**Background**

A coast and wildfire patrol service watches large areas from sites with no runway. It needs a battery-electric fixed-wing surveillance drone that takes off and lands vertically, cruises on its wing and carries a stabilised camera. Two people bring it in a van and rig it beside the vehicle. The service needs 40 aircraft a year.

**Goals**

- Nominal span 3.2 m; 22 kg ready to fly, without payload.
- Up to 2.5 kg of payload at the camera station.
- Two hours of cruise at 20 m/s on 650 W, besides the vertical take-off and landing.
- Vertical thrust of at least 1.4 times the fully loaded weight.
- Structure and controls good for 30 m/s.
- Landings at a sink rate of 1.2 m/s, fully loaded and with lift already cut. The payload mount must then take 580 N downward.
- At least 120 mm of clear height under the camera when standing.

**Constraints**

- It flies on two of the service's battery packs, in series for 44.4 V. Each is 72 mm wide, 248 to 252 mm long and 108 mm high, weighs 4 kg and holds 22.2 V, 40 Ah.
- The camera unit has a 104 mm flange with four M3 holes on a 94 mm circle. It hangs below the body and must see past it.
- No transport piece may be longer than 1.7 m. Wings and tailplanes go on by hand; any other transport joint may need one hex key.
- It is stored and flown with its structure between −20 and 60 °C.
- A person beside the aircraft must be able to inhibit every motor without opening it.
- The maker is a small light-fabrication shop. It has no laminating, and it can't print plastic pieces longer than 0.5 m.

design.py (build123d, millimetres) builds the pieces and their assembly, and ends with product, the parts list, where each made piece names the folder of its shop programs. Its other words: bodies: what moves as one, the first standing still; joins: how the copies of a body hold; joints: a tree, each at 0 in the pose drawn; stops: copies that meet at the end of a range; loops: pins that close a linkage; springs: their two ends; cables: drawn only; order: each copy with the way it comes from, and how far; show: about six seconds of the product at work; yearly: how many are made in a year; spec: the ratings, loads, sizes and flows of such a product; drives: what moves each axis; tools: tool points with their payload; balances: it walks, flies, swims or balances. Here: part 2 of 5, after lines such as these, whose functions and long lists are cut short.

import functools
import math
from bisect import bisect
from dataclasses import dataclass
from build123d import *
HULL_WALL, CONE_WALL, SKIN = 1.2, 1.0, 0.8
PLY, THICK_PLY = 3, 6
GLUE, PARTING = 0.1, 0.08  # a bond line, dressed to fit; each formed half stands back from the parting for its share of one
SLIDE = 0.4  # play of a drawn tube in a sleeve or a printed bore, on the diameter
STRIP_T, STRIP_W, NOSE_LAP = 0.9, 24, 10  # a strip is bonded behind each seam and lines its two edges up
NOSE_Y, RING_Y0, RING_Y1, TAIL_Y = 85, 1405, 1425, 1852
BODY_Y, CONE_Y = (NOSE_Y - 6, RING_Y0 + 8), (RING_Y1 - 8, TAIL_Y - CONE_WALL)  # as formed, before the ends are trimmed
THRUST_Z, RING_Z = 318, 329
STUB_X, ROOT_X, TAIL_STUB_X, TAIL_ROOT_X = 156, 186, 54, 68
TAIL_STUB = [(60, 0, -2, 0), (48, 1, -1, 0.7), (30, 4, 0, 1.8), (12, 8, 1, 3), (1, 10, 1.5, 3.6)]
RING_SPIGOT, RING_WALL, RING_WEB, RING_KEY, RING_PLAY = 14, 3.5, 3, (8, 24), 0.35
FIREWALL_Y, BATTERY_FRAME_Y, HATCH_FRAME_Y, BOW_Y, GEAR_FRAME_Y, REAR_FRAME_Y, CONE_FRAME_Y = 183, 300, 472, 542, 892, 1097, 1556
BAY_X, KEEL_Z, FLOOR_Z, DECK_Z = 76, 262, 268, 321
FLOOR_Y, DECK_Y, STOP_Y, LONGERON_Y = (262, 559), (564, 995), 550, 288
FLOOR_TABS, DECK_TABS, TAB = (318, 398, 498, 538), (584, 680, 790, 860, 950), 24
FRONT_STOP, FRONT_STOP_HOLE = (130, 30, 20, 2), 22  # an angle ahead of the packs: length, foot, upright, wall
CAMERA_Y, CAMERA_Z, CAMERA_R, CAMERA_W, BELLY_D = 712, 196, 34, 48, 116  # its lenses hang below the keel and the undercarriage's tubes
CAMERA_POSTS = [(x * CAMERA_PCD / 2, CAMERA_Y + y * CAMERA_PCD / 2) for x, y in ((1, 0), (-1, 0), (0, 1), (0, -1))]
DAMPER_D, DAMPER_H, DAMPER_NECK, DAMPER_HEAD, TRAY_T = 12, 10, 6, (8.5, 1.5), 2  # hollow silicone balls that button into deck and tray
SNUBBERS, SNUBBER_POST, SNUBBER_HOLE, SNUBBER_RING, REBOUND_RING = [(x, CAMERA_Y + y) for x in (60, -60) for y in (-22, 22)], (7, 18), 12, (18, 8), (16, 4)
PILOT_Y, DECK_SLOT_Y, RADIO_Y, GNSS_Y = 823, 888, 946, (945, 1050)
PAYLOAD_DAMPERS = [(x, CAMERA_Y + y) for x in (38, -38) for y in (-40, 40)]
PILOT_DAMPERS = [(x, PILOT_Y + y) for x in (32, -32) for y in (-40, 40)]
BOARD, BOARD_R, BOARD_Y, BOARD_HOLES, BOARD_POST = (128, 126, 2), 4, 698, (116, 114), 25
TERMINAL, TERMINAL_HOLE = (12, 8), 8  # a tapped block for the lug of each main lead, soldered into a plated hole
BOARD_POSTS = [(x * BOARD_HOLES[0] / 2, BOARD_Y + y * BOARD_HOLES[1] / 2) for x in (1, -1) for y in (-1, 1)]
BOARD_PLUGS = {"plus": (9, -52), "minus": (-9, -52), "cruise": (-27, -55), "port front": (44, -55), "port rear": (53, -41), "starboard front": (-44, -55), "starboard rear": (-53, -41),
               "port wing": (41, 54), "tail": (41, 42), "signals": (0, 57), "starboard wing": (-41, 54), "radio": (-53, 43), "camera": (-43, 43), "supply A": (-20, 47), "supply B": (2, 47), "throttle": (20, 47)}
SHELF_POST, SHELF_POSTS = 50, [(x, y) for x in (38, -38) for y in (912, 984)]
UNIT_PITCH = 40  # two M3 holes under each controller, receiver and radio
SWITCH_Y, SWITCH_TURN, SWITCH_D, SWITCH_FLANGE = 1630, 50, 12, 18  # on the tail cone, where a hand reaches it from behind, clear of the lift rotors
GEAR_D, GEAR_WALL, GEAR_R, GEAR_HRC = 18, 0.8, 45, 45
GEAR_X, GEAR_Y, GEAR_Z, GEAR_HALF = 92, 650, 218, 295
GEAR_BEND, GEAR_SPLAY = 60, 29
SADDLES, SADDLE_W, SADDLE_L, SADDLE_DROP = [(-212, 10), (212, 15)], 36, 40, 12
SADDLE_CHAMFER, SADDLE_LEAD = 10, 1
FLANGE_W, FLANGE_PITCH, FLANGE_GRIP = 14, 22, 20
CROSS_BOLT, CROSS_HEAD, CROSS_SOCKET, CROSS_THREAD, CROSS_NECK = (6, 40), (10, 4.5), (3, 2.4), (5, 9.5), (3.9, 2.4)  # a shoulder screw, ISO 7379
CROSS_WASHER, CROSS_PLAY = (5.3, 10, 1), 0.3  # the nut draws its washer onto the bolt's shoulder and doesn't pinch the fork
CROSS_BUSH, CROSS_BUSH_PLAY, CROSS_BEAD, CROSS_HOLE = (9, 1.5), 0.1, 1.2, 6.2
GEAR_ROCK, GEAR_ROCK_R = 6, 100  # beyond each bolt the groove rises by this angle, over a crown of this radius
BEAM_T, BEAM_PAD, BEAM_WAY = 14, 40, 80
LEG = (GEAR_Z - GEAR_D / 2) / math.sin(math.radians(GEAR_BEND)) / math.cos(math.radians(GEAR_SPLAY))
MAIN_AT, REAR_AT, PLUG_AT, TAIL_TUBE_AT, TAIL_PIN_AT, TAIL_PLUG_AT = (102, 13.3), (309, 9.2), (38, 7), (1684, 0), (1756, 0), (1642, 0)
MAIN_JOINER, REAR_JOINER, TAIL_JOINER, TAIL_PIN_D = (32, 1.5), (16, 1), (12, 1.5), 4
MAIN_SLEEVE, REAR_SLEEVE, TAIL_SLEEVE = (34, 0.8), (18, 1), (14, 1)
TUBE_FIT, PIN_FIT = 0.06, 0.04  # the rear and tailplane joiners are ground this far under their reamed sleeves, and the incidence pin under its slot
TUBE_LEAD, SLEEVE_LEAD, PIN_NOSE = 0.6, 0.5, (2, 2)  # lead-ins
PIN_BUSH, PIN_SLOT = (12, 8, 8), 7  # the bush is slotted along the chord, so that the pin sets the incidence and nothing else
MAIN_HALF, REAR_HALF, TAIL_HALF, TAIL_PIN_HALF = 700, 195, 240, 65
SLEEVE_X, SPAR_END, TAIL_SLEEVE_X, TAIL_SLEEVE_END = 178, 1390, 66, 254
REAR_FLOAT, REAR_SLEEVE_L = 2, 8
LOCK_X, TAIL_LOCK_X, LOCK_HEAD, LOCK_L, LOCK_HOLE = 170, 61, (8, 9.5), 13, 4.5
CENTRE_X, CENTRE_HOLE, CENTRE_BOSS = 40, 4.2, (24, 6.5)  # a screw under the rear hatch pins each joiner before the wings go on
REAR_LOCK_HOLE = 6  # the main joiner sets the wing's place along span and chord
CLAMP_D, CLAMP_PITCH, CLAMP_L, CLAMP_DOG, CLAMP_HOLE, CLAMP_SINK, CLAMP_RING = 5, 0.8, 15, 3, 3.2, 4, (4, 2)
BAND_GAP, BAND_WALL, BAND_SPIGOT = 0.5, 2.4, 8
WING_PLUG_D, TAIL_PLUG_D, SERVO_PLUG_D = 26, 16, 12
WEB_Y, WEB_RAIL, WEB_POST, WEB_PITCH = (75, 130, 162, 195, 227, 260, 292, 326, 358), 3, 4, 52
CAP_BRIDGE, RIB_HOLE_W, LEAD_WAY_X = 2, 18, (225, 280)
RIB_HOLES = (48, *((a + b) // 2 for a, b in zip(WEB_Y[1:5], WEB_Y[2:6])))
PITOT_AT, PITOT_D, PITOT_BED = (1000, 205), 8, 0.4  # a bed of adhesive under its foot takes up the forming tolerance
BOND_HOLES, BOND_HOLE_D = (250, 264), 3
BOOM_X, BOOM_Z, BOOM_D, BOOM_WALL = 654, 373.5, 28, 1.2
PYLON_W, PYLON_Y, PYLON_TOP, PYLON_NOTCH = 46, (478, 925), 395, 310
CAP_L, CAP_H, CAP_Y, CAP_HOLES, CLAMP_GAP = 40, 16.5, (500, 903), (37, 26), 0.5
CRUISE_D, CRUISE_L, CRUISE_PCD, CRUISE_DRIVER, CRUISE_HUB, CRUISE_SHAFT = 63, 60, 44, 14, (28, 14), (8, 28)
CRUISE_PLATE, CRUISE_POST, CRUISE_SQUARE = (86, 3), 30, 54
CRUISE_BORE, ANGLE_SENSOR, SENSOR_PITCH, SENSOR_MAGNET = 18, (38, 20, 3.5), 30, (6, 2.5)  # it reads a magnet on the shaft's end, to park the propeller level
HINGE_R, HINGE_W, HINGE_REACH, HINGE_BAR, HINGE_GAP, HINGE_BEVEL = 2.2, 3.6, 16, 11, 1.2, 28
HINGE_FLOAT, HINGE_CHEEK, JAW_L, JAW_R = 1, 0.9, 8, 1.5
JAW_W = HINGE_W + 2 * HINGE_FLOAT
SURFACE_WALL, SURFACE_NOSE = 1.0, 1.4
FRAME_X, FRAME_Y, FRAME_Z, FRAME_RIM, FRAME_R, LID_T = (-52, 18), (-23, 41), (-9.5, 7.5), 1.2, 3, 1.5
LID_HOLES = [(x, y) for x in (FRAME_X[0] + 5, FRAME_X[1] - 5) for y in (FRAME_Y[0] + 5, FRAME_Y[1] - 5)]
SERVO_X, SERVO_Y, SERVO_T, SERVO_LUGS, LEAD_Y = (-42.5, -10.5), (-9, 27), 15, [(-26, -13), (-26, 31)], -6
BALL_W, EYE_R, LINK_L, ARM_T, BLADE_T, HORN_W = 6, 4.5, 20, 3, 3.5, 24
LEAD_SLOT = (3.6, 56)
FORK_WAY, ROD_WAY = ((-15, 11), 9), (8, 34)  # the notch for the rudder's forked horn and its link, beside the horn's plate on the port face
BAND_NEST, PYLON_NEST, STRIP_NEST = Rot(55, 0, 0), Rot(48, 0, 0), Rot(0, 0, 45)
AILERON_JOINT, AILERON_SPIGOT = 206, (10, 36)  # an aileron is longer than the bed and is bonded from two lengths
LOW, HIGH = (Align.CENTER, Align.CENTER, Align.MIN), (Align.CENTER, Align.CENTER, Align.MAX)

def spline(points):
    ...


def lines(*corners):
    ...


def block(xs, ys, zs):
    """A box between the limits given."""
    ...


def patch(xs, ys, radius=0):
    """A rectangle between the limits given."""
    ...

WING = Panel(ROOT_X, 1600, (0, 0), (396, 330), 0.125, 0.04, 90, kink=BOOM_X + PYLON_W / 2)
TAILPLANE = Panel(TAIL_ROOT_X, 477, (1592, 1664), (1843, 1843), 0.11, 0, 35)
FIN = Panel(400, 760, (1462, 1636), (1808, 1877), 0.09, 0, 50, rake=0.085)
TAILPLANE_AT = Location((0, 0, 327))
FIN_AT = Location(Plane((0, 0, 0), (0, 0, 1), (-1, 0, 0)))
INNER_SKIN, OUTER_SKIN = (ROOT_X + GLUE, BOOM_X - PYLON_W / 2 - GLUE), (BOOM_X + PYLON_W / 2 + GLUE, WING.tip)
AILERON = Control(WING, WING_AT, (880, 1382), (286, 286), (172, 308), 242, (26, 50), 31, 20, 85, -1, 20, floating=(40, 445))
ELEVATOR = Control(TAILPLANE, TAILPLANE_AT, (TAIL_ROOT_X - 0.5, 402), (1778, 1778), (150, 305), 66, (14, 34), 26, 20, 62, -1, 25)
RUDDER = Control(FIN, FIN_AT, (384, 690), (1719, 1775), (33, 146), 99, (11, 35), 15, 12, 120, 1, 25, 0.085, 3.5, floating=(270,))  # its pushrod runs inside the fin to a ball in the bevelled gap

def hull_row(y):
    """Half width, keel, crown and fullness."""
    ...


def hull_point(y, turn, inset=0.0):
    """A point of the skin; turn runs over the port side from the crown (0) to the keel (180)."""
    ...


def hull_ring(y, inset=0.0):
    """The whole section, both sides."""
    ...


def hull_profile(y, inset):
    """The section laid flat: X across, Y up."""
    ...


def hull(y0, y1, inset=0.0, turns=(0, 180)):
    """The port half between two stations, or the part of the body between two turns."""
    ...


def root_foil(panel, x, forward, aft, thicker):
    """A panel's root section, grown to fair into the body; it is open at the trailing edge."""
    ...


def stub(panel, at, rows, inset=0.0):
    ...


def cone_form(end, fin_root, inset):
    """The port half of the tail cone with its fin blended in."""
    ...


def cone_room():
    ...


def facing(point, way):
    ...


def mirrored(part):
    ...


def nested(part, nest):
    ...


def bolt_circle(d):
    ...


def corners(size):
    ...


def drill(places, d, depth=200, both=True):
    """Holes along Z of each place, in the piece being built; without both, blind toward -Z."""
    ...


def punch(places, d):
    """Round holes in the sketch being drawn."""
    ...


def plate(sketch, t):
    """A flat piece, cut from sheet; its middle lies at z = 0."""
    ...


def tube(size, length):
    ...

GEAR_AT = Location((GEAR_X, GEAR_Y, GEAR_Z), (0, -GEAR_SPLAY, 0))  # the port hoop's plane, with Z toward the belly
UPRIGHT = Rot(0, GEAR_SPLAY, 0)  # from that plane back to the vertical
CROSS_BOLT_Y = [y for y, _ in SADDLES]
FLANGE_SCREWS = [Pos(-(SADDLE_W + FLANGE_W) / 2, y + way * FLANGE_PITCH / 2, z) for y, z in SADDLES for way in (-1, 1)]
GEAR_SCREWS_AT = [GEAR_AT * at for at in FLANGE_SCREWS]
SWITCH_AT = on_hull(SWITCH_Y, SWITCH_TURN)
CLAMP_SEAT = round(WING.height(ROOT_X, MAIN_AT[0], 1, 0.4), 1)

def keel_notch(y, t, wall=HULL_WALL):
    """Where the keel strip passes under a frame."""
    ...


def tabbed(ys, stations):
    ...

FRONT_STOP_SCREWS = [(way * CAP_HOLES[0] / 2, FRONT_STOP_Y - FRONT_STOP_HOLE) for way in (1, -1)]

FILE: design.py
def make_battery_stop():
    with BuildSketch() as face:
        tabbed((FLOOR_Z + PLY + GLUE, FLOOR_Z + 50), [FLOOR_Z + 14 + TAB / 2])
        punch([(x, FLOOR_Z + 26) for x in (-45, 0, 45)], 24)
    return plate(face.sketch, PLY)


def make_front_battery_stop():
    """An angle that two lock screws hold on the floor; it comes off by hand before the packs slide out."""
    length, foot, upright, wall = FRONT_STOP
    with BuildPart() as angle:
        with BuildSketch(Plane.YZ):
            add([patch((0, foot), (0, wall)), patch((0, wall), (0, upright))])
        extrude(amount=length / 2, both=True)
        drill([(x, FRONT_STOP_HOLE) for x, _ in FRONT_STOP_SCREWS], LOCK_HOLE)
    return angle.part


def make_deck():
    with BuildSketch() as deck:
        tabbed(DECK_Y, DECK_TABS)
        punch([(0, CAMERA_Y)], 68)
        punch(CAMERA_POSTS, 14)
        add(patch((-66, 66), (578, 626), 8), mode=Mode.SUBTRACT)  # the cruise leads
        punch(PAYLOAD_DAMPERS + PILOT_DAMPERS, DAMPER_NECK)
        punch(SNUBBERS, 4.5)
        punch(BOARD_POSTS + SHELF_POSTS + [(0, RADIO_Y + way * UNIT_PITCH / 2) for way in (1, -1)], 3.4)
        with Locations((0, PILOT_Y)):
            RectangleRounded(96, 52, 12, mode=Mode.SUBTRACT)
        with Locations((56, RADIO_Y), (-56, RADIO_Y)):
            RectangleRounded(22, 60, 8, mode=Mode.SUBTRACT)  # air for the radio's fan
        with Locations((0, DECK_SLOT_Y)):
            RectangleRounded(96, 18, 8, mode=Mode.SUBTRACT)
    return plate(deck.sketch, PLY)


def make_antenna_shelf():
    with BuildSketch() as shelf:
        add(patch((-46, 46), (SHELF_POSTS[0][1] - 8, GNSS_Y[1] + 32), 8))
        punch(SHELF_POSTS + [(way * UNIT_PITCH / 2, y) for way in (1, -1) for y in GNSS_Y], 3.4)
        punch([(0, y) for y in GNSS_Y], 18)
        add(patch((-28, 28), (GNSS_Y[0] + 28, GNSS_Y[1] - 24), 10), mode=Mode.SUBTRACT)
    return plate(shelf.sketch, PLY)


def make_payload_plate():
    with BuildSketch() as tray:
        with Locations((0, CAMERA_Y)):
            RectangleRounded(94, 98, 8)
            RectangleRounded(2 * SNUBBERS[1][0] + 22, 2 * (SNUBBERS[1][1] - CAMERA_Y) + 22, 11)
            punch([(0, 0)], 56)
        with Locations(*CAMERA_POSTS):
            Circle(6)
        punch(CAMERA_POSTS, 3.4)
        punch(PAYLOAD_DAMPERS, DAMPER_NECK)
        punch(SNUBBERS, SNUBBER_HOLE)
    return plate(tray.sketch, TRAY_T)


def make_autopilot_tray():
    with BuildSketch() as tray:
        with Locations((0, PILOT_Y)):
            RectangleRounded(80, 96, 7)
            punch([(0, way * UNIT_PITCH / 2) for way in (1, -1)], 3.4)
            punch([(0, 0)], 24)
            with Locations((24, 0), (-24, 0)):
                RectangleRounded(16, 58, 6, mode=Mode.SUBTRACT)
        punch(PILOT_DAMPERS, DAMPER_NECK)
    return plate(tray.sketch, TRAY_T)


def make_power_board():
    with BuildPart() as board:
        with BuildSketch():
            RectangleRounded(*BOARD[:2], BOARD_R)
            punch(corners(BOARD_HOLES), 3.2)
            punch([BOARD_PLUGS[pole] for pole in ("plus", "minus")], TERMINAL_HOLE)
        extrude(amount=BOARD[2])
    return board.part


SENSOR_HOLES = [(way * SENSOR_PITCH / 2, 0) for way in (1, -1)]


def make_cruise_motor_plate():
    with BuildSketch() as disc:
        Circle(CRUISE_PLATE[0] / 2)
        punch(corners((CRUISE_SQUARE, CRUISE_SQUARE)) + bolt_circle(CRUISE_PCD), 4.5)
        punch([(0, 0)], CRUISE_BORE)
        punch(SENSOR_HOLES, 3)  # M3
        with PolarLocations(32, 4):
            Circle(7, mode=Mode.SUBTRACT)
    return plate(disc.sketch, CRUISE_PLATE[1])


def stub_rib(panel, x, t, thicker, wall, aft, holes):
    y0, y1 = panel.edges(panel.root)
    foil = root_foil(panel, x, 0, 0, thicker - wall - GLUE)
    with BuildSketch() as face:
        add(Plane.YZ.offset(x).to_local_coords(Face(Wire([foil, *lines(foil @ 1, foil @ 0)]))))
        add(patch((y0 + 3, y1 - aft), (-60, 60)), mode=Mode.INTERSECT)
        for place, d in holes:
            punch([place], d + 2 * GLUE)
    return plate(face.sketch, t)


@functools.cache
def make_stub_rib():
    return stub_rib(WING, STUB_X, THICK_PLY, 0.16, HULL_WALL, 8, [(MAIN_AT, MAIN_SLEEVE[0]), (REAR_AT, REAR_SLEEVE[0]), (PLUG_AT, WING_PLUG_D), ((165, 15), 28), ((215, 14), 24)])


def top_holes(size, xs, d):
    """Through the upper wall of the tube being built."""
    drill([(x, 0, size[0]) for x in xs], d, size[0], both=False)


def tube_ends(part, bore):
    """The inner or the outer edge at each end of a tube."""
    return part.edges().filter_by(GeomType.CIRCLE).group_by(SortBy.RADIUS)[0 if bore else -1]


def reamed_sleeve(size, length):
    with BuildPart() as part:
        add(tube(size, length))
        chamfer(tube_ends(part, True), SLEEVE_LEAD)
    return part.part


def ground_joiner(size, half):
    with BuildPart() as part:
        add(tube((size[0] - TUBE_FIT, size[1] - TUBE_FIT / 2), 2 * half))
        chamfer(tube_ends(part, False), TUBE_LEAD)
    return part.part


def make_main_sleeve():
    with BuildPart() as part:
        add(tube(MAIN_SLEEVE, 2 * STUB_X))
        top_holes(MAIN_SLEEVE, [CENTRE_X], CLAMP_D + 0.5)
    return part.part


def make_rear_sleeve():
    with BuildPart() as part:
        add(reamed_sleeve(REAR_SLEEVE, 2 * STUB_X))
        top_holes(REAR_SLEEVE, [CENTRE_X], CENTRE_HOLE)
    return part.part


SADDLE_TOPS = (CLAMP_SEAT - MAIN_AT[1], REAR_SLEEVE[0] / 2 + CENTRE_BOSS[1])


def sleeve_saddle(size, top, d):
    """Bonded on a sleeve; it carries the insert of the screw that pins the joiner, whose thread is d."""
    r, length = size[0] / 2, CENTRE_BOSS[0]
    with BuildPart() as saddle:
        Cylinder(r + 2, length, rotation=(0, 90, 0))
        Cylinder(d + 1.5, top, align=LOW)
        add(block((-length, length), (-2 * r, 2 * r), (-2 * r, r / 3)), mode=Mode.SUBTRACT)
        Cylinder(r + GLUE, length, rotation=(0, 90, 0), mode=Mode.SUBTRACT)
        drill([(0, 0)], d + 0.5)
        drill([(0, 0, top)], d + 1, top - r - 1.5, both=False)  # for the insert
    return saddle.part


def make_main_sleeve_saddle():
    return sleeve_saddle(MAIN_SLEEVE, SADDLE_TOPS[0], CLAMP_D)


def make_rear_sleeve_saddle():
    return sleeve_saddle(REAR_SLEEVE, SADDLE_TOPS[1], 4)


CLAMP_XS = (-LOCK_X, -CENTRE_X, CENTRE_X, LOCK_X)


def make_main_joiner():
    """It fits either way round; all four holes are drilled in one jig."""
    with BuildPart() as part:
        add(tube(MAIN_JOINER, 2 * MAIN_HALF))
        top_holes(MAIN_JOINER, CLAMP_XS, CLAMP_HOLE)
        with Locations(*[(x, 0, MAIN_JOINER[0] / 2 + 1) for x in CLAMP_XS]):
            Cone(1, CLAMP_SINK / 2 + 1, CLAMP_SINK / 2, align=HIGH, mode=Mode.SUBTRACT)
    return part.part


def make_rear_joiner():
    with BuildPart() as part:
        add(ground_joiner(REAR_JOINER, REAR_HALF))
        top_holes(REAR_JOINER, (LOCK_X, -LOCK_X), REAR_LOCK_HOLE)
        top_holes(REAR_JOINER, (CENTRE_X, -CENTRE_X), CENTRE_HOLE)
    return part.part


# ======== Undercarriage

def leg_way(end):
    """Down a leg of the port hoop; end is -1 at the front and 1 at the back."""
    bend, splay = math.radians(GEAR_BEND), math.radians(GEAR_SPLAY)
    return Vector(math.sin(bend) * math.sin(splay), end * math.cos(bend), -math.sin(bend) * math.cos(splay))


def leg_end(end):
    return Vector(0, end * GEAR_HALF, 0) + leg_way(end) * LEG


@functools.cache
def make_gear_hoop():
    with BuildPart() as hoop:
        with BuildLine():
            FilletPolyline(leg_end(-1), (0, -GEAR_HALF, 0), (0, GEAR_HALF, 0), leg_end(1), radius=GEAR_R)
        with BuildSketch(Plane(leg_end(-1), z_dir=leg_way(-1))):
            Circle(GEAR_D / 2)
            Circle(GEAR_D / 2 - GEAR_WALL, mode=Mode.SUBTRACT)
        sweep()
        drill([along_span(0, (y, 0)) for y in CROSS_BOLT_Y], CROSS_BUSH[0] + CROSS_BUSH_PLAY, 2 * GEAR_D)
    return hoop.part


@functools.cache
def make_hoop_bush():
    return tube((CROSS_BUSH[0], (CROSS_BUSH[0] - CROSS_HOLE) / 2), GEAR_D)

def gear_fork():
    """The block of a fork, upright about its bolt; its sides lean in to the belly."""
    half = CROSS_BOLT[1] / 2
    with BuildPart(mode=Mode.PRIVATE) as fork:
        add(block((-60, half - CROSS_PLAY), (-SADDLE_L / 2, SADDLE_L / 2), (-SADDLE_DROP, 60)))
        chamfer(fork.edges().filter_by(Axis.X).group_by(Axis.Z)[0], SADDLE_CHAMFER)
        add(UPRIGHT.inverse() * block((-half, half), (-SADDLE_L, SADDLE_L), (-60, 60)), mode=Mode.INTERSECT)
        with BuildSketch(Plane.XZ):
            with Locations((0, -SADDLE_DROP)):
                RegularPolygon((GEAR_D + SLIDE) / 2 + SADDLE_LEAD, 4)  # lead-in of the mouth
        extrude(amount=SADDLE_L, both=True, mode=Mode.SUBTRACT)
    return fork.part


def gear_groove():
    """The room in which the hoop lies and rocks; it is open straight down."""
    bore, reach, (front, rear) = GEAR_D + SLIDE, 2 * SADDLE_L, CROSS_BOLT_Y
    rise = reach * math.tan(math.radians(GEAR_ROCK))
    with BuildPart(mode=Mode.PRIVATE) as groove:
        with BuildLine() as way:
            FilletPolyline((0, front - reach, rise), (0, front, 0), (0, rear, 0), (0, rear + reach, rise), radius=GEAR_ROCK_R)
        with BuildSketch(Plane(way.line @ 0, (1, 0, 0), -(way.line % 0))):
            with Locations((0, -GEAR_D)):
                SlotOverall(3 * GEAR_D, bore, rotation=90)
        sweep()
        with Locations(*[along_span(0, (y, 0)) for y in CROSS_BOLT_Y]):
            Cylinder(CROSS_BUSH[0] / 2 + CROSS_BEAD, bore)
    return groove.part


@functools.cache
def port_gear_fork(k):
    """Milled to the round of the belly, with a flange for its two screws."""
    (y, z), head_way = SADDLES[k], CROSS_HEAD[0] + 1
    at = UPRIGHT * Pos(0, y, 0)
    with BuildPart() as fork:
        add(at * gear_fork())
        add(block((-SADDLE_W / 2 - FLANGE_W, 0), (y - SADDLE_L / 2, y + SADDLE_L / 2), (z, 60)))
        add(at * block((-60, -CROSS_BOLT[1] / 2), (-head_way / 2, head_way / 2), (-60, 60)), mode=Mode.SUBTRACT)  # the bolt goes in between the flange's screws
        add(GEAR_AT.inverse() * hull(*BODY_Y, -GLUE / 2), mode=Mode.SUBTRACT)
        add(UPRIGHT * gear_groove(), mode=Mode.SUBTRACT)
        drill([at * along_span(0, (0, 0))], CROSS_HOLE + 0.1, 2 * SADDLE_W)
        drill(FLANGE_SCREWS[2 * k:2 * k + 2], 4.5, 2 * FLANGE_GRIP)
    return fork.part


def make_port_front_gear_fork():
    return port_gear_fork(0)


def make_port_rear_gear_fork():
    return port_gear_fork(1)


def make_starboard_front_gear_fork():
    return mirrored(port_gear_fork(0))


def make_starboard_rear_gear_fork():
    return mirrored(port_gear_fork(1))


def gear_beam(k):
    """Lies across the belly under the longerons, so that the twist of one hoop meets that of the other."""
    (station, z), screws = SADDLES[k], GEAR_SCREWS_AT[2 * k:2 * k + 2]
    y, top = GEAR_Y + station, KEEL_Z - GLUE
    with BuildPart() as beam:
        add(block((0, 2 * GEAR_X), (y - BEAM_T / 2, y + BEAM_T / 2), (0, top)))
        add(block((BAY_X - 4, BAY_X + PLY + 4), (y - BEAM_PAD / 2, y + BEAM_PAD / 2), (0, top)))
        add(GEAR_AT * block((-SADDLE_W / 2 - FLANGE_W - 2, SADDLE_W / 2 + 2), (station - BEAM_PAD / 2, station + BEAM_PAD / 2), (0, z + FLANGE_GRIP)))
        add(hull(*BODY_Y, HULL_WALL + GLUE), mode=Mode.INTERSECT)
        extrude(Plane.XZ.offset(-y) * patch((-BEAM_WAY / 2, BEAM_WAY / 2), (hull_row(y)[1] + 13, top - 8), 8), BEAM_T, both=True, mode=Mode.SUBTRACT)  # cable way and cooling air
        extrude(Plane.XZ.offset(-y) * keel_notch(y - BEAM_T / 2, BEAM_T), BEAM_T, both=True, mode=Mode.SUBTRACT)
        drill(screws, 4.5, 2 * FLANGE_GRIP)
        drill([at * Pos(0, 0, FLANGE_GRIP) for at in screws], 5, 8, both=False)  # M4 inserts
        mirror(about=Plane.YZ)
    return beam.part


def make_front_gear_beam():
    return gear_beam(0)


def make_rear_gear_beam():
    return gear_beam(1)


# ======== Skins of wing and tailplane

def cut_outs(control, side):
    """What is routed from a skin round a control surface: its bay, the hinges' slots and the servo's window."""
    def flat(x, y, z):
        p = (control.frame * Pos(x, y, z)).position
        return p.X, p.Y
    angle = math.degrees(math.atan2(control.line[1] - control.line[0], control.span[1] - control.span[0]))
    with BuildSketch(mode=Mode.PRIVATE) as plan:
        depth = control.skin(control.horn, 0, side)
        start = -20 * (control is ELEVATOR)  # its bay is open at the root
        outline = [flat(x + start * (k in (0, 3)), y, depth) for k, (x, y) in enumerate(control.outline())]
        Polygon(*outline, align=None)
        fillet(plan.vertices(), 1.6)
        for leaf in control.leaves * (side > 0):
            with Locations(Location(flat(*(leaf * Pos(0, -HINGE_REACH, HINGE_R - SKIN / 2)).position), angle)):
                SlotOverall(HINGE_BAR + 2 * GLUE, HINGE_W + 2 * GLUE)
                Rectangle(HINGE_W + 2 * GLUE, HINGE_REACH + 2, align=(Align.CENTER, Align.MIN))
        for leaf in control.leaves_at(control.floating) * (side > 0):
            with Locations(Location(flat(*(leaf * Pos(0, -JAW_L - 2 * GLUE, HINGE_R - SKIN / 2)).position), angle)):
                RectangleRounded(JAW_W + 2 * GLUE, JAW_L + 2, JAW_R + GLUE, align=(Align.CENTER, Align.MIN))
        if side == control.lid:
            with Locations(Location(flat(*(control.bay * Pos(sum(FRAME_X) / 2, sum(FRAME_Y) / 2, FRAME_Z[0] + 1)).position), angle)):
                RectangleRounded(FRAME_X[1] - FRAME_X[0] + 0.3, FRAME_Y[1] - FRAME_Y[0] + 0.3, FRAME_R + 0.15)
        elif control is RUDDER:
            with Locations(Location(flat(control.horn, 0, depth), angle)):
                add([patch(FORK_WAY[0], (-FORK_WAY[1], 5), 2), patch((-ROD_WAY[0] / 2, ROD_WAY[0] / 2), (-ROD_WAY[1], 5), 2)])
    return plan.sketch


def upper_wing_trim():
    with BuildSketch(mode=Mode.PRIVATE) as plan:
        add(cut_outs(AILERON, 1))
        add(patch((INNER_SKIN[1] - GLUE, OUTER_SKIN[0] + GLUE), (PYLON_NOTCH, 430), 1.6))
        with Locations(*[(BOOM_X - PYLON_W / 2 + 7, y) for y in BOND_HOLES]):
            Circle(BOND_HOLE_D / 2 + 0.2)
    return plan.sketch


def lower_wing_trim(pitot):
    with BuildSketch(mode=Mode.PRIVATE) as plan:
        add(cut_outs(AILERON, -1))
        if pitot:
            with Locations(PITOT_AT):
                Circle(PITOT_D / 2 + GLUE)
    return plan.sketch


def skin(panel, side, span, trim=None):
    with BuildPart() as part:
        add(panel.half(side, *span))
        add(panel.half(side, *span, SKIN), mode=Mode.SUBTRACT)
        add(block((panel.root + GLUE, 2000), (-10, 2000), (side * PARTING, side * 100)), mode=Mode.INTERSECT)
        if trim:
            extrude(trim, 60, dir=(0, 0, 1), both=True, mode=Mode.SUBTRACT)
    return part.part


@functools.cache
def make_port_upper_wing_skin():
    return skin(WING, 1, (ROOT_X, WING.tip), upper_wing_trim())


def make_starboard_upper_wing_skin():
    return mirrored(make_port_upper_wing_skin())


@functools.cache
def make_inner_lower_wing_skin():
    return skin(WING, -1, INNER_SKIN)


def make_port_outer_lower_wing_skin():
    return skin(WING, -1, OUTER_SKIN, lower_wing_trim(True))


def make_starboard_outer_lower_wing_skin():
    return mirrored(skin(WING, -1, OUTER_SKIN, lower_wing_trim(False)))


@functools.cache
def make_port_upper_tailplane_skin():
    return skin(TAILPLANE, 1, (TAIL_ROOT_X, TAILPLANE.tip), cut_outs(ELEVATOR, 1))


@functools.cache
def make_port_lower_tailplane_skin():
    return skin(TAILPLANE, -1, (TAIL_ROOT_X, TAILPLANE.tip), cut_outs(ELEVATOR, -1))


def make_starboard_upper_tailplane_skin():
    return mirrored(make_port_upper_tailplane_skin())


def make_starboard_lower_tailplane_skin():
    return mirrored(make_port_lower_tailplane_skin())


# ======== Ribs, spars and root bands

SPAR_FACE = HINGE_GAP + THICK_PLY + GLUE
INNER_RIB_X = (299, 465, INNER_SKIN[1] - PLY / 2, OUTER_SKIN[0] + PLY / 2)
AILERON_RIB_X = (AILERON.span[0] - 0.5 - PLY / 2, AILERON.span[0] + AILERON.horn + FRAME_X[1] + PLY / 2, AILERON.span[1] + 0.2 + PLY / 2)
TIP_RIB_X = 1520
WEB_ENDS = {y: (TIP_RIB_X if y < AILERON.line[0] - 2 * SPAR_FACE else AILERON_RIB_X[0]) + PLY / 2 for y in WEB_Y}
TAIL_RIB_X = (ELEVATOR.span[0] + ELEVATOR.horn + FRAME_X[1] + GLUE + PLY / 2, TAIL_SLEEVE_END - 5, ELEVATOR.span[1] + 0.2 + PLY / 2)


def web_middle(x, y):
    """The height at which a web and a rib are halved into each other."""
    return sum(WING.height(x, y, side) for side in (1, -1)) / 2


def web_edge(x, y, side):
    return side * min(side * WING.height(x, y + way * PLY / 2, side, SKIN + GLUE) for way in (1, -1))


def rib(panel, x, end, seats, holes, webs=(), caps=False):
    """seats: tubes that are bonded in; holes: chord stations of lightening holes, which are also the cable ways; webs: those of the slots; caps: it is notched for the spar's caps."""
    outer = x + PLY / 2
    with BuildSketch() as face:
        add(panel.profile(outer, SKIN + GLUE))
        add(patch((panel.edges(outer)[0] + NOSE_LAP + GLUE, end), (-60, 60)), mode=Mode.INTERSECT)
        for place, size in seats:
            punch([place], size[0] + 2 * GLUE)
        for y in holes:
            top, bottom = (panel.height(outer, y, side) for side in (1, -1))
            high = round(top - bottom) - 12
            with Locations((y, (top + bottom) / 2)):
                if webs and y > WEB_Y[1] and high > RIB_HOLE_W:
                    SlotOverall(high, RIB_HOLE_W, rotation=90, mode=Mode.SUBTRACT)
                else:
                    Circle(high / 2, mode=Mode.SUBTRACT)
        for side in (1, -1) * caps:
            add(patch((MAIN_AT[0] - PLY / 2 - GLUE, MAIN_AT[0] + PLY / 2 + GLUE), (web_edge(x, MAIN_AT[0], side) - side * (CAP_BRIDGE + GLUE), side * 60)), mode=Mode.SUBTRACT)
        for y in webs:
            add(patch((y - PLY / 2 - GLUE, y + PLY / 2 + GLUE), (web_middle(x, y) - GLUE, 60)), mode=Mode.SUBTRACT)
    return plate(face.sketch, PLY)


def wing_rib(x, end=None, seats=((MAIN_AT, MAIN_SLEEVE),), holes=RIB_HOLES):
    return rib(WING, x, end or WING.edges(x)[1] - 16, seats, holes, [y for y in WEB_Y if x < WEB_ENDS[y]], x < AILERON_RIB_X[2])


@functools.cache
def make_inner_rib():
    return wing_rib(INNER_RIB_X[-1])


@functools.cache
def make_aileron_inner_rib():
    return wing_rib(AILERON_RIB_X[0])


@functools.cache
def make_aileron_servo_rib():
    return wing_rib(AILERON_RIB_X[1], AILERON.line[0] - SPAR_FACE, holes=RIB_HOLES[:2])


@functools.cache
def make_aileron_outer_rib():
    return wing_rib(AILERON_RIB_X[2])


@functools.cache
def make_tip_rib():
    return wing_rib(TIP_RIB_X, seats=(), holes=(MAIN_AT[0], *RIB_HOLES[:4]))


def web(y, x0, x1, notch=None):
    """A ladder that stands between the skins and is halved into the ribs. notch: its ends, and its height over the lower skin."""
    def edge(x, side):
        return web_edge(x, y, side)
    xs = [x0 + (x1 - x0) * k / 6 for k in range(7)]
    laps = [x for x in (*INNER_RIB_X, *AILERON_RIB_X, TIP_RIB_X) if x0 < x < x1]
    posts = sorted({x0, x1, *laps, *(notch[0] if notch else ())})
    with BuildSketch() as face:
        Polygon(*[(x, edge(x, -1)) for x in xs], *[(x, edge(x, 1)) for x in xs[::-1]], align=None)
        for x in laps:
            add(patch((x - PLY / 2 - GLUE, x + PLY / 2 + GLUE), (-60, web_middle(x, y) + GLUE)), mode=Mode.SUBTRACT)
        if notch:
            add(patch(notch[0], (-60, edge(notch[0][0], -1) + notch[1]), 3), mode=Mode.SUBTRACT)
        for a, b in zip(posts, posts[1:]):
            count = 0 if notch and (a, b) == notch[0] else round((b - a) / WEB_PITCH)
            for k in range(count):
                ends = [a + WEB_POST + (b - a - 2 * WEB_POST) * (k + n) / count + way * WEB_POST / 2 for n, way in ((0, 1), (1, -1))]
                low, high = max(edge(x, -1) for x in ends) + WEB_RAIL, min(edge(x, 1) for x in ends) - WEB_RAIL
                if high - low > PLY:
                    add(patch(ends, (low, high), min(3, 0.4 * (high - low))), mode=Mode.SUBTRACT)
    return plate(face.sketch, PLY)


WEB_ROOT = ROOT_X + BAND_SPIGOT + GLUE
SERVO_BAY_X = tuple(AILERON.span[0] + AILERON.horn + x + way for x, way in zip(FRAME_X, (-25, PLY + GLUE)))


@functools.cache
def inner_web(k):
    """The aileron's and the probe's leads cross under the front four."""
    return web(WEB_Y[k], WEB_ROOT, INNER_SKIN[1], (LEAD_WAY_X, 22) if k < 4 else None)


@functools.cache
def outer_web(k):
    """Two of them bridge the servo's frame and its lead."""
    return web(WEB_Y[k], OUTER_SKIN[0], WEB_ENDS[WEB_Y[k]], (SERVO_BAY_X, FRAME_Z[1] - FRAME_Z[0] + 3) if k in (3, 4) else None)


def make_first_inner_web():
    return inner_web(0)


def make_second_inner_web():
    return inner_web(1)


def make_third_inner_web():
    return inner_web(2)


def make_fourth_inner_web():
    return inner_web(3)


def make_fifth_inner_web():
    return inner_web(4)


def make_sixth_inner_web():
    return inner_web(5)


def make_seventh_inner_web():
    return inner_web(6)


def make_eighth_inner_web():
    return inner_web(7)


def make_ninth_inner_web():
    return inner_web(8)


def make_first_outer_web():
    return outer_web(0)


def make_second_outer_web():
    return outer_web(1)


def make_third_outer_web():
    return outer_web(2)


def make_fourth_outer_web():
    return outer_web(3)


def make_fifth_outer_web():
    return outer_web(4)


def make_sixth_outer_web():
    return outer_web(5)


def make_seventh_outer_web():
    return outer_web(6)


def make_eighth_outer_web():
    return outer_web(7)


def make_ninth_outer_web():
    return outer_web(8)


def spar_cap(side, x0, x1, lead_way=False):
    """A strip that joins the spar tube to a skin; it is lapped over the ribs."""
    y, tube_z = MAIN_AT[0], MAIN_AT[1] + side * (MAIN_SLEEVE[0] / 2 + GLUE / 2)
    laps = [(x - PLY / 2 - GLUE, x + PLY / 2 + GLUE) for x in (*INNER_RIB_X, *AILERON_RIB_X) if x0 < x < x1] + [(LEAD_WAY_X[0] + 5, LEAD_WAY_X[0] + 30)] * lead_way
    with BuildSketch() as face:
        Polygon(*[(x0, tube_z), (x1, tube_z), *[(x, web_edge(x, y, side)) for x in (x1, (x0 + x1) / 2, x0)]][::side], align=None)
        for xs in laps:
            add(patch(xs, (MAIN_AT[1], web_edge(sum(xs) / 2, y, side) - side * CAP_BRIDGE)), mode=Mode.SUBTRACT)
    return plate(face.sketch, PLY)


OUTER_CAP = (OUTER_SKIN[0], AILERON_RIB_X[2] - PLY / 2 - GLUE)


@functools.cache
def make_upper_inner_spar_cap():
    return spar_cap(1, WEB_ROOT, INNER_SKIN[1])


@functools.cache
def make_lower_inner_spar_cap():
    return spar_cap(-1, WEB_ROOT, INNER_SKIN[1], True)


@functools.cache
def make_upper_outer_spar_cap():
    return spar_cap(1, *OUTER_CAP)


@functools.cache
def make_lower_outer_spar_cap():
    return spar_cap(-1, *OUTER_CAP)


def nose_strip(panel, x0, x1, wall=SKIN):
    """A channel inside the leading edge, which both skins are bonded to."""
    plan = [(x, panel.edges(x)[0] + y) for x, y in ((x0, -5), (x1, -5), (x1, NOSE_LAP), (x0, NOSE_LAP))]
    with BuildPart() as strip:
        for side in (1, -1):
            nose = Solid.extrude(Face(Wire.make_polygon(plan)), (0, 0, side * 40))
            add((panel.half(side, x0, x1, wall + GLUE) & nose) - panel.half(side, x0, x1, wall + GLUE + STRIP_T))
    return strip.part


@functools.cache
def make_inner_nose_strip():
    return nested(nose_strip(WING, WEB_ROOT, INNER_SKIN[1]), STRIP_NEST)


@functools.cache
def make_port_middle_nose_strip():
    return nested(nose_strip(WING, OUTER_SKIN[0], AILERON_RIB_X[1]), STRIP_NEST)


@functools.cache
def make_port_outer_nose_strip():
    return nested(nose_strip(WING, AILERON_RIB_X[1] + GLUE, WING.tip - WING.corner - 5), STRIP_NEST)


def make_starboard_middle_nose_strip():
    return mirrored(make_port_middle_nose_strip())


def make_starboard_outer_nose_strip():
    return mirrored(make_port_outer_nose_strip())


@functools.cache
def make_tailplane_nose_strip():
    return nested(nose_strip(TAILPLANE, TAIL_ROOT_X + BAND_SPIGOT + GLUE, TAILPLANE.tip - TAILPLANE.corner - 5), STRIP_NEST)


def make_fin_nose_strip():
    return nose_strip(FIN, FIN.root + 5, FIN.tip - FIN.corner, CONE_WALL)


@functools.cache
def make_elevator_servo_rib():
    return rib(TAILPLANE, TAIL_RIB_X[0], ELEVATOR.line[0] - SPAR_FACE, [(TAIL_TUBE_AT, TAIL_SLEEVE)], [1652])


@functools.cache
def make_tailplane_middle_rib():
    return rib(TAILPLANE, TAIL_RIB_X[1], ELEVATOR.line[0] - SPAR_FACE, [(TAIL_TUBE_AT, TAIL_SLEEVE)], [1660, 1715, 1742])


@functools.cache
def make_tailplane_outer_rib():
    return rib(TAILPLANE, TAIL_RIB_X[2], TAILPLANE.trail[1] - 12, [], [1690, 1720, 1750])


def hinge_spar(control, start, end, wall):
    """Closes the panel ahead of a control surface, and is notched for the hinges."""
    xs = [start + (end - start) * k / 4 for k in range(5)]
    edge = {side: [(x, side * min(side * control.skin(x, y, side, wall + 1.2 * GLUE) for y in (-HINGE_GAP, -HINGE_GAP - THICK_PLY))) for x in xs] for side in (1, -1)}
    with BuildSketch() as face:
        Polygon(*edge[-1], *edge[1][::-1], align=None)
        for x in control.hinges + control.floating:
            half = (JAW_W if x in control.floating else HINGE_W) / 2 + GLUE
            add(patch((x - half, x + half), (-HINGE_R - 0.3, 10)), mode=Mode.SUBTRACT)
        if control.lid > 0:
            add(patch([control.horn + x for x in FORK_WAY[0]], (-30, -7)), mode=Mode.SUBTRACT)  # link and fork pass
    return plate(face.sketch, THICK_PLY)


@functools.cache
def make_aileron_spar():
    return hinge_spar(AILERON, -0.1, AILERON.length + 0.1, SKIN)


@functools.cache
def make_elevator_spar():
    return hinge_spar(ELEVATOR, 0.6, ELEVATOR.length + 0.1, SKIN)


def make_fin_post():
    return hinge_spar(RUDDER, -70, RUDDER.length + 40, CONE_WALL)


@functools.cache
def make_spar_tube():
    return tube(MAIN_SLEEVE, SPAR_END - SLEEVE_X)


@functools.cache
def make_wing_rear_sleeve():
    with BuildPart() as part:
        with BuildSketch():
            SlotCenterToCenter(REAR_FLOAT, REAR_SLEEVE[0])
            SlotCenterToCenter(REAR_FLOAT, REAR_JOINER[0], mode=Mode.SUBTRACT)
        extrude(amount=REAR_SLEEVE_L)
        chamfer([edge for end in part.faces().filter_by(Axis.Z) for edge in end.inner_wires()[0].edges()], SLEEVE_LEAD)
    return part.part


@functools.cache
def make_tailplane_sleeve():
    return reamed_sleeve(TAIL_SLEEVE, TAIL_SLEEVE_END - TAIL_SLEEVE_X)


def make_tailplane_joiner():
    """Bonded in the cone, so that it neither turns nor slides."""
    with BuildPart() as part:
        add(ground_joiner(TAIL_JOINER, TAIL_HALF))
        top_holes(TAIL_JOINER, (TAIL_LOCK_X, -TAIL_LOCK_X), LOCK_HOLE)
    return part.part


def make_incidence_pin():
    with BuildPart() as pin:
        Cylinder((TAIL_PIN_D - PIN_FIT) / 2, 2 * (TAIL_PIN_HALF - PIN_NOSE[1]), rotation=(0, 90, 0))
        with Locations(*[facing((way * TAIL_PIN_HALF, 0, 0), (way, 0, 0)) for way in (1, -1)]):
            Cone((TAIL_PIN_D - PIN_FIT) / 2, PIN_NOSE[0] / 2, PIN_NOSE[1], align=HIGH)
    return pin.part


@functools.cache
def make_pin_bush():
    with BuildPart() as part:
        with BuildSketch():
            Rectangle(*PIN_BUSH[:2])
            SlotOverall(PIN_SLOT, TAIL_PIN_D, mode=Mode.SUBTRACT)
        extrude(amount=PIN_BUSH[2])
    return part.part


def seat(panel, x, y, inset=0.4):
    """A spot face in the top of a root band."""
    return Pos(x, y, round(panel.height(panel.root, y, 1, inset), 1))


def along_span(x, place):
    return Location(Plane((x, *place), (0, 1, 0), (1, 0, 0)))


def lock_seat(panel, x, place, d):
    """The spot face and the insert's hole for a screw of thread d over a tube, in the band being built."""
    top = seat(panel, x, place[0])
    drill([top * Pos(0, 0, 5)], LOCK_HEAD[0] + 0.6, 5, both=False)
    drill([top], d + 1, top.position.Z - place[1], both=False)


def root_band(panel, inner, spigot_end, sleeve_x, lock_x, tubes, bores, bosses=()):
    """The dark band at a panel's root: a hollow rib with bosses for the tubes, and a spigot that the skins are bonded to."""
    outer, start = panel.root, inner + BAND_GAP
    y0, y1 = panel.edges(outer)
    with BuildPart() as band:
        extrude(Face(panel.section(outer)), outer - start, dir=(-1, 0, 0))
        with BuildSketch(Plane.YZ.offset(outer)):
            add(panel.profile(outer + BAND_SPIGOT, SKIN + GLUE))
            add(patch((y0 + 4, spigot_end), (-60, 60)), mode=Mode.INTERSECT)
        extrude(amount=BAND_SPIGOT)
        with BuildSketch(Plane.YZ.offset(start + BAND_WALL)):
            add(panel.core(outer + BAND_SPIGOT, SKIN + BAND_WALL, y0 + 12, spigot_end - BAND_WALL))
            for place, d in [(place, sleeve[0]) for place, _, sleeve in tubes] + bores + list(bosses):
                add(patch((place[0] - d / 2 - 3, place[0] + d / 2 + 3), (-60, 60)), mode=Mode.SUBTRACT)
        extrude(amount=60, mode=Mode.SUBTRACT)
        for place, size, sleeve in tubes:
            drill([along_span(start, place)], size[0] + SLIDE)
            drill([along_span(sleeve_x + 60, place)], sleeve[0] + 2 * GLUE, 60, both=False)
            with Locations(along_span(start, place)):
                Cone(size[0] / 2 + 0.9, size[0] / 2, 0.9, align=LOW, mode=Mode.SUBTRACT)  # lead-in
            lock_seat(panel, lock_x, place, CLAMP_D if size is MAIN_JOINER else 4)
        for place, d in bores:
            drill([along_span(start, place)], d + 2 * GLUE)
    return band.part


PLUG_SCREW_AT = seat(WING, LOCK_X, PLUG_AT[0], 1)
REAR_SLEEVE_AT = along_span(STUB_X + BAND_GAP, REAR_AT)


@functools.cache
def make_port_root_band():
    with BuildPart() as band:
        add(root_band(WING, STUB_X, 340, SLEEVE_X, LOCK_X, [(MAIN_AT, MAIN_JOINER, MAIN_SLEEVE)], [(PLUG_AT, WING_PLUG_D)], [(REAR_AT, REAR_SLEEVE[0] + REAR_FLOAT)]))
        for d, depth in ((REAR_SLEEVE[0] + 2 * GLUE, REAR_SLEEVE_L), (REAR_JOINER[0] + SLIDE, 60)):
            with BuildSketch(Plane(REAR_SLEEVE_AT)):
                SlotCenterToCenter(REAR_FLOAT, d)
            extrude(amount=depth, mode=Mode.SUBTRACT)
        lock_seat(WING, LOCK_X, REAR_AT, 4)
        drill([PLUG_SCREW_AT * Pos(0, 0, 5)], 6.4, 5, both=False)
        drill([PLUG_SCREW_AT], 4, 14, both=False)  # M3 insert; its screw keys the plug
    return nested(band.part, BAND_NEST)


def make_starboard_root_band():
    return mirrored(make_port_root_band())


@functools.cache
def make_port_tailplane_band():
    with BuildPart() as band:
        add(root_band(TAILPLANE, TAIL_STUB_X, ELEVATOR.line[0] - SPAR_FACE - 4, TAIL_SLEEVE_X, TAIL_LOCK_X, [(TAIL_TUBE_AT, TAIL_JOINER, TAIL_SLEEVE)], [(TAIL_PLUG_AT, SERVO_PLUG_D)], [(TAIL_PIN_AT, PIN_BUSH[0])]))
        with Locations(along_span(TAIL_STUB_X + BAND_GAP, TAIL_PIN_AT)):
            Box(PIN_BUSH[0] + 2 * GLUE, PIN_BUSH[1] + 2 * GLUE, PIN_BUSH[2], align=LOW, mode=Mode.SUBTRACT)
        drill([along_span(TAIL_ROOT_X, TAIL_PIN_AT)], PIN_SLOT, 30)
    return band.part


def make_starboard_tailplane_band():
    return mirrored(make_port_tailplane_band())


# ======== Tail cone and fin

def fin_trim(side):
    """Routed from each half, in the fin's frame: the rudder's bay, the key's notch, and to starboard the servo's window and lead slot."""
    with BuildSketch(mode=Mode.PRIVATE) as plan:
        add(cut_outs(RUDDER, side))
        add(patch((RING_Z - RING_KEY[1] / 2 - RING_PLAY, RING_Z + RING_KEY[1] / 2 + RING_PLAY), (RING_Y1 - 8, RING_Y1 + RING_KEY[0] + RING_PLAY), 1.6))
        if side > 0:
            p = (RUDDER.frame * RUDDER.bay * Pos(FRAME_X[0] - LEAD_SLOT[1] / 2 + 2, FRAME_Y[0] + 5, 0)).position
            with Locations((p.X, p.Y)):
                SlotOverall(LEAD_SLOT[1] + 2, LEAD_SLOT[0], rotation=RUDDER.frame.orientation.Z)
    return plan.sketch


@functools.cache
def cone_half():
    with BuildPart() as shell:
        add(cone_form(TAIL_Y, 350, 0))
        add(stub(TAILPLANE, TAILPLANE_AT, TAIL_STUB) & block((0, TAIL_STUB_X), (0, 2000), (0, 600)))
        add(block((PARTING, 100), (RING_Y1, 2000), (0, 800)), mode=Mode.INTERSECT)
        add(cone_room(), mode=Mode.SUBTRACT)
    return shell.part


def cone_shell(side):
    with BuildPart() as shell:
        add(cone_half())
        extrude(FIN_AT * fin_trim(side), 100, dir=(1, 0, 0), both=True, mode=Mode.SUBTRACT)
    return shell.part


def make_port_tail_cone_shell():
    with BuildPart() as shell:
        add(cone_shell(-1))
        drill([SWITCH_AT], SWITCH_D + 2 * GLUE, 12)
    return shell.part


def make_starboard_tail_cone_shell():
    return mirrored(cone_shell(1))


def make_cone_frame():
    """A former in the cone, which runs up into the fin's nose."""
    zs = range(370, 541, 34)
    half = [(FIN.height(z, CONE_FRAME_Y, 1, CONE_WALL + 0.3), z) for z in zs]
    with BuildSketch() as face:
        add(hull_profile(CONE_FRAME_Y + PLY, CONE_WALL + GLUE))
        Polygon(*half, *[(-x, z) for x, z in half[::-1]], align=None)
        punch([(0, RING_Z)], 70)
        add(keel_notch(CONE_FRAME_Y, PLY, CONE_WALL), mode=Mode.SUBTRACT)
    return plate(face.sketch, PLY)


FIN_RIB_X = RUDDER.horn + FRAME_X[1] + GLUE + PLY / 2


def make_fin_rib():
    ys = [-168 + (168 - SPAR_FACE) * k / 8 for k in range(9)]
    edge = {side: [Vector(y, RUDDER.skin(FIN_RIB_X + PLY / 2, y, side, CONE_WALL + 1.5 * GLUE)) for y in ys] for side in (1, -1)}
    with BuildSketch() as face:
        add(Face(Wire([spline(edge[1]), spline(edge[-1]), *lines(edge[1][0], edge[-1][0]), *lines(edge[1][-1], edge[-1][-1])])))
        punch([(y, (RUDDER.skin(FIN_RIB_X, y, 1) + RUDDER.skin(FIN_RIB_X, y, -1)) / 2) for y in (-80, -55, -30)], 11)
    return plate(face.sketch, PLY)


@functools.cache
def make_tail_stub_rib():
    return stub_rib(TAILPLANE, TAIL_STUB_X, PLY, 0.3, CONE_WALL, 8, [(TAIL_TUBE_AT, TAIL_JOINER[0]), (TAIL_PIN_AT, TAIL_PIN_D), (TAIL_PLUG_AT, SERVO_PLUG_D)])


RING_SCREW_Y = (RING_Y0 + RING_WEB + RING_Y1) / 2
RING_SCREWS = [facing(p - way * 0.5, way) for p, way in ((hull_point(RING_SCREW_Y, turn), Vector(math.sin(math.radians(turn)), 0, math.cos(math.radians(turn)))) for turn in (0, 90, 180, -90))]
RING_INSERTS = [at * Pos(0, 0, -RING_WALL - 1) for at in RING_SCREWS]


def ring_body(y0, y1, inset):
    return Solid.make_loft([hull_ring(y, inset) for y in (y0, y1)], True)


def ring_prism(y0, y1, inset):
    return Solid.extrude(Pos(0, y0 - RING_Y1, 0) * Face(hull_ring(RING_Y1, inset)), (0, y1 - y0, 0))


def ring_web_holes():
    drill([facing((0, RING_Y0, RING_Z), (0, 1, 0))], TAIL_PLUG_D + 2 * GLUE)
    drill([facing((x, RING_Y0, RING_Z + z), (0, 1, 0)) for x, z in bolt_circle(66)], 34, 30)

def ring_keys(grow):
    side = patch((RING_Y1 - 4, RING_Y1 + RING_KEY[0] + grow), (RING_Z - RING_KEY[1] / 2 - grow, RING_Z + RING_KEY[1] / 2 + grow), 1.6)
    return [Solid.extrude((Plane.YZ.offset(way * (58 - grow)) * side).face(), (way * 12, 0, 0)) for way in (1, -1)]


def make_fuselage_ring():
    """The dark band of the tail joint: a socket with a key on each side."""
    with BuildPart() as ring:
        add(ring_body(RING_Y0 + GLUE, RING_Y1 - GLUE, 0))
        add(ring_body(RING_Y0 - RING_SPIGOT, RING_Y0 + GLUE, HULL_WALL + GLUE))
        add([key & ring_body(RING_Y1 - 2, RING_Y1 + RING_SPIGOT, -0.3) for key in ring_keys(0)])
        add(ring_prism(RING_Y0 + RING_WEB, RING_Y1 + RING_SPIGOT, RING_WALL), mode=Mode.SUBTRACT)
        add(ring_body(RING_Y0 - RING_SPIGOT - 1, RING_Y0, RING_WALL), mode=Mode.SUBTRACT)
        ring_web_holes()
        drill(RING_SCREWS, 4.5, 16)
        drill([at * Pos(0, 0, 3) for at in RING_SCREWS], 8.2, 3, both=False)
    return ring.part


def make_tail_ring():
    front = RING_Y0 + RING_WEB + GLUE
    with BuildPart() as ring:
        add(ring_prism(front, RING_Y1, RING_WALL + RING_PLAY))
        add(ring_body(RING_Y1, RING_Y1 + RING_SPIGOT, CONE_WALL + GLUE))
        add(ring_prism(front + RING_WEB, RING_Y1 + RING_SPIGOT + 1, RING_WALL + RING_PLAY + 2), mode=Mode.SUBTRACT)
        with Locations(*[at * Pos(0, 0, -0.6) for at in RING_INSERTS]):
            Cylinder(5.5, 6.5, align=HIGH)
        add([key - ring_prism(RING_Y1 - 5, RING_Y1 + RING_SPIGOT, RING_WALL + RING_PLAY) for key in ring_keys(RING_PLAY)], mode=Mode.SUBTRACT)
        ring_web_holes()
        drill(RING_INSERTS, 5, 18)  # M4 inserts
    return ring.part


# ======== Control surfaces, horns and servo frames

def across(x, points, width):
    """A prism along X, from a side outline in Y and Z."""
    return Solid.extrude(Face(Wire.make_polygon([(x - width / 2, y, z) for y, z in points])), (width, 0, 0))


def horn_x(control):
    return control.horn - BALL_W / 2 - BLADE_T / 2


def horn_root(control, grow=0.0):
    """The horn's square root in the surface. On the elevator it stops under the upper skin."""
    x, (y0, y1) = horn_x(control), control.plug
    sunk = 1.6 - grow if control is ELEVATOR else -0.1 - 20 * grow
    return [(y0 - grow, control.skin(x, y0, -1, -0.1 - 20 * grow)), (y1 + grow, control.skin(x, y1, -1, -0.1 - 20 * grow)), (y1 + grow, control.skin(x, y1, 1, sunk)), (y0 - grow, control.skin(x, y0, 1, sunk))]


def horn(control):
    (y0, y1), root = control.plug, horn_root(control)
    blade = [(0, -control.lever - 3.5), (y1 - 1, root[1][1] - 1), (y1 - 1, root[1][1] + 1), (y0 + 1, root[0][1] + 1), (y0 + 1, root[0][1] - 0.1), (y0 - 3, root[0][1] - 1), (-1, -control.lever + 3.4)]
    with BuildPart() as part:
        add(across(0, root, HORN_W))
        add(across(0, blade, BLADE_T))
        with Locations(along_span(0, (0, -control.lever))):
            Cylinder(4, BLADE_T)
            Cylinder(1.6, BLADE_T, mode=Mode.SUBTRACT)
    return part.part


@functools.cache
def make_aileron_horn():
    return horn(AILERON)


@functools.cache
def make_elevator_horn():
    return horn(ELEVATOR)


FORK_W, FORK_TOP = BALL_W + 2 * BLADE_T, -4


def make_rudder_horn():
    """A fork, which takes the rod's 200 N in line. Its screw lies in the bevelled gap, where a key reaches it."""
    (y0, y1), root, (y, z) = RUDDER.plug, horn_root(RUDDER), (RUDDER.back, -RUDDER.lever)
    cheek = [(y + 0.8, z - 3.8), (y1 - 6, root[1][1] - 0.7), (y1 - 6, FORK_TOP), (y + 3, FORK_TOP), (y - 3.3, z + 2)]
    with BuildPart() as part:
        add(across(0, root, HORN_W))
        for x in (0, FORK_W - BLADE_T):
            add(across(x, cheek, BLADE_T))
            with Locations(along_span(x, (y, z))):
                Cylinder(4, BLADE_T)
        drill([along_span(0, (y, z))], 3.2)
    return part.part


def hinge_leaf_plan(way, grow=0.0):
    with BuildSketch(mode=Mode.PRIVATE) as plan:
        with Locations((0, way * HINGE_REACH)):
            SlotOverall(HINGE_BAR + 2 * grow, HINGE_W + 2 * grow)
        add(patch((-HINGE_W / 2 - grow, HINGE_W / 2 + grow), (way * (HINGE_R + 0.3 - 40 * grow), way * HINGE_REACH)))
    return plan.sketch


def wedge(control, inset, front, plan):
    """The panel's section behind a hinge line, with a bevelled nose."""
    blank = control.frame.inverse() * Solid.make_loft([control.panel.section(x, inset) for x in (control.span[0] - 30, control.span[1] + 30)], True)
    nose = across(control.length / 2, [(front, 10), (front, 0), (front + 40 * math.tan(math.radians(HINGE_BEVEL)), -40), (160, -40), (160, 10)], control.length + 60)
    return (blank & nose) & Solid.extrude(Face(Wire.make_polygon([(x, y, -50) for x, y in plan])), (0, 0, 100))


@functools.cache
def control_surface(control):
    """A hollow wedge, solid round the hinges and the horn."""
    panel, home, wall = control.panel, control.frame.inverse(), SURFACE_WALL
    chords = [panel.edges(x)[1] - y for x, y in zip(control.span, control.line)]
    hollow = control.outline(HINGE_GAP + 1.5)[:2] + [control.outline(HINGE_GAP + 1.5, back=chord - 14)[k] for k, chord in zip((2, 3), chords[::-1])]
    solid = [Solid.make_box(HINGE_BAR + 4, HINGE_REACH + 14, 12, Plane((-HINGE_BAR / 2 - 2, -10, -HINGE_R - 1.6))).moved(leaf) for leaf in control.leaves]
    solid.append(block((horn_x(control) - HORN_W / 2 - 1.6, horn_x(control) + HORN_W / 2 + 1.6), (-5, control.plug[1] + 1.6), (-50, 50)))
    if control is AILERON:
        solid.append(block((AILERON_JOINT - 2, AILERON_JOINT), (-5, 150), (-50, 50)))
    with BuildPart() as surface:
        add(wedge(control, 0, HINGE_GAP, control.outline(HINGE_GAP)))
        add(wedge(control, wall, HINGE_GAP + SURFACE_NOSE, hollow).cut(*solid), mode=Mode.SUBTRACT)
        for leaf in control.leaves:
            extrude(leaf * Pos(0, 0, -HINGE_R - GLUE) * hinge_leaf_plan(1, GLUE), 10, dir=Plane(leaf).z_dir, mode=Mode.SUBTRACT)
        for leaf in control.leaves_at(control.floating):  # room for the wide jaw at both ends of its float
            with Locations(leaf * Pos(0, 0, -HINGE_R - GLUE)):
                Box(JAW_W + 2 * (HINGE_FLOAT + GLUE), 2 * (HINGE_R + 0.3), 10, align=LOW, mode=Mode.SUBTRACT)
        add(across(horn_x(control), horn_root(control, GLUE), HORN_W + 2 * GLUE), mode=Mode.SUBTRACT)
        for x in (0, control.length):  # powder drains
            drill([along_span(x, (20, (control.skin(x, 20, 1) + control.skin(x, 20, -1)) / 2))], 5, 14)
        if control.lid > 0:
            add(block([control.horn + way * (FORK_W / 2 + GLUE) for way in (-1, 1)], (-5, control.plug[0]), (-30, FORK_TOP + GLUE)), mode=Mode.SUBTRACT)
            add(Solid.extrude(Face(Wire.make_polygon([(5, 62, -50), (-5, 56, -50), (-5, 110, -50), (54, 110, -50)])), (0, 0, 100)) & home * block((0, 440), (1780, 1900), (-50, 50)), mode=Mode.SUBTRACT)  # clears the elevators
    return surface.part


@functools.cache
def make_port_aileron():
    with BuildPart() as aileron:
        add(control_surface(AILERON))
        add(block((AILERON_JOINT + GLUE, AILERON.length), (-5, 150), (-50, 50)), mode=Mode.INTERSECT)
    return aileron.part


@functools.cache
def make_port_aileron_root():
    x0, x1, width = AILERON_JOINT - 1, AILERON_JOINT + AILERON_SPIGOT[0], AILERON_SPIGOT[1]
    with BuildPart() as root:
        add(control_surface(AILERON))
        add(block((0, AILERON_JOINT), (-5, 150), (-50, 50)), mode=Mode.INTERSECT)
        add(wedge(AILERON, SURFACE_WALL + GLUE, HINGE_GAP + SURFACE_NOSE + 2 * GLUE, [(x0, 0), (x1, 0), (x1, width), (x0, width)]))
    return root.part


def make_starboard_aileron_root():
    return mirrored(make_port_aileron_root())


def make_starboard_aileron():
    return mirrored(make_port_aileron())


@functools.cache
def make_port_elevator():
    return control_surface(ELEVATOR)


def make_starboard_elevator():
    return mirrored(make_port_elevator())


def make_rudder():
    return control_surface(RUDDER)


def frame_patch(inset):
    return patch((FRAME_X[0] + inset, FRAME_X[1] - inset), (FRAME_Y[0] + inset, FRAME_Y[1] - inset), max(FRAME_R - inset, 0.8))


@functools.cache
def make_right_hand_servo_frame():
    floor = FRAME_Z[0] + LID_T
    with BuildPart() as frame:
        extrude(Pos(0, 0, FRAME_Z[0]) * frame_patch(0), FRAME_Z[1] - FRAME_Z[0], dir=(0, 0, 1))
        extrude(frame_patch(2.4), 20, both=True, mode=Mode.SUBTRACT)
        for x, y in LID_HOLES:
            add(block((x - 3, x + 3), (y - 3, y + 3), (floor, floor + 9)))
        for x, y in SERVO_LUGS:
            add(block((x - 4, x + 4), (y - 3.5, FRAME_Y[1] - 1) if y > 0 else (FRAME_Y[0] + 1, y + 3.5), (1, FRAME_Z[1])))
        extrude(Pos(0, 0, floor) * frame_patch(FRAME_RIM), 5, dir=(0, 0, -1), mode=Mode.SUBTRACT)
        drill(LID_HOLES + SERVO_LUGS, 1.8, 30)
        add(block((-8, 8), (-60, 60), (2, 20)), mode=Mode.SUBTRACT)  # way for an inside pushrod
        add(block((-5, 5), (-60, 0), (floor + 1.5, 20)), mode=Mode.SUBTRACT)  # the rod rises here as the servo is swung out to its arm's screw
        drill([along_span(FRAME_X[0], (LEAD_Y, 0))], 8, 8)
    return frame.part


@functools.cache
def make_left_hand_servo_frame():
    return mirrored(make_right_hand_servo_frame())


@functools.cache
def make_servo_lid():
    with BuildSketch() as lid:
        add(frame_patch(FRAME_RIM + 0.45))
        add(patch((-10.5, 5), (-15, 15), 3), mode=Mode.SUBTRACT)
        punch(LID_HOLES, 2.7)
    return plate(lid.sketch, LID_T)


# ======== Booms and motor mounts

CAP_SCREWS = corners(CAP_HOLES)
NUT_BAR_Y = [y + way * CAP_HOLES[1] / 2 for y in CAP_Y for way in (-1, 1)]
NUT_BAR_HOLES = [(way * CAP_HOLES[0] / 2, 0) for way in (1, -1)]
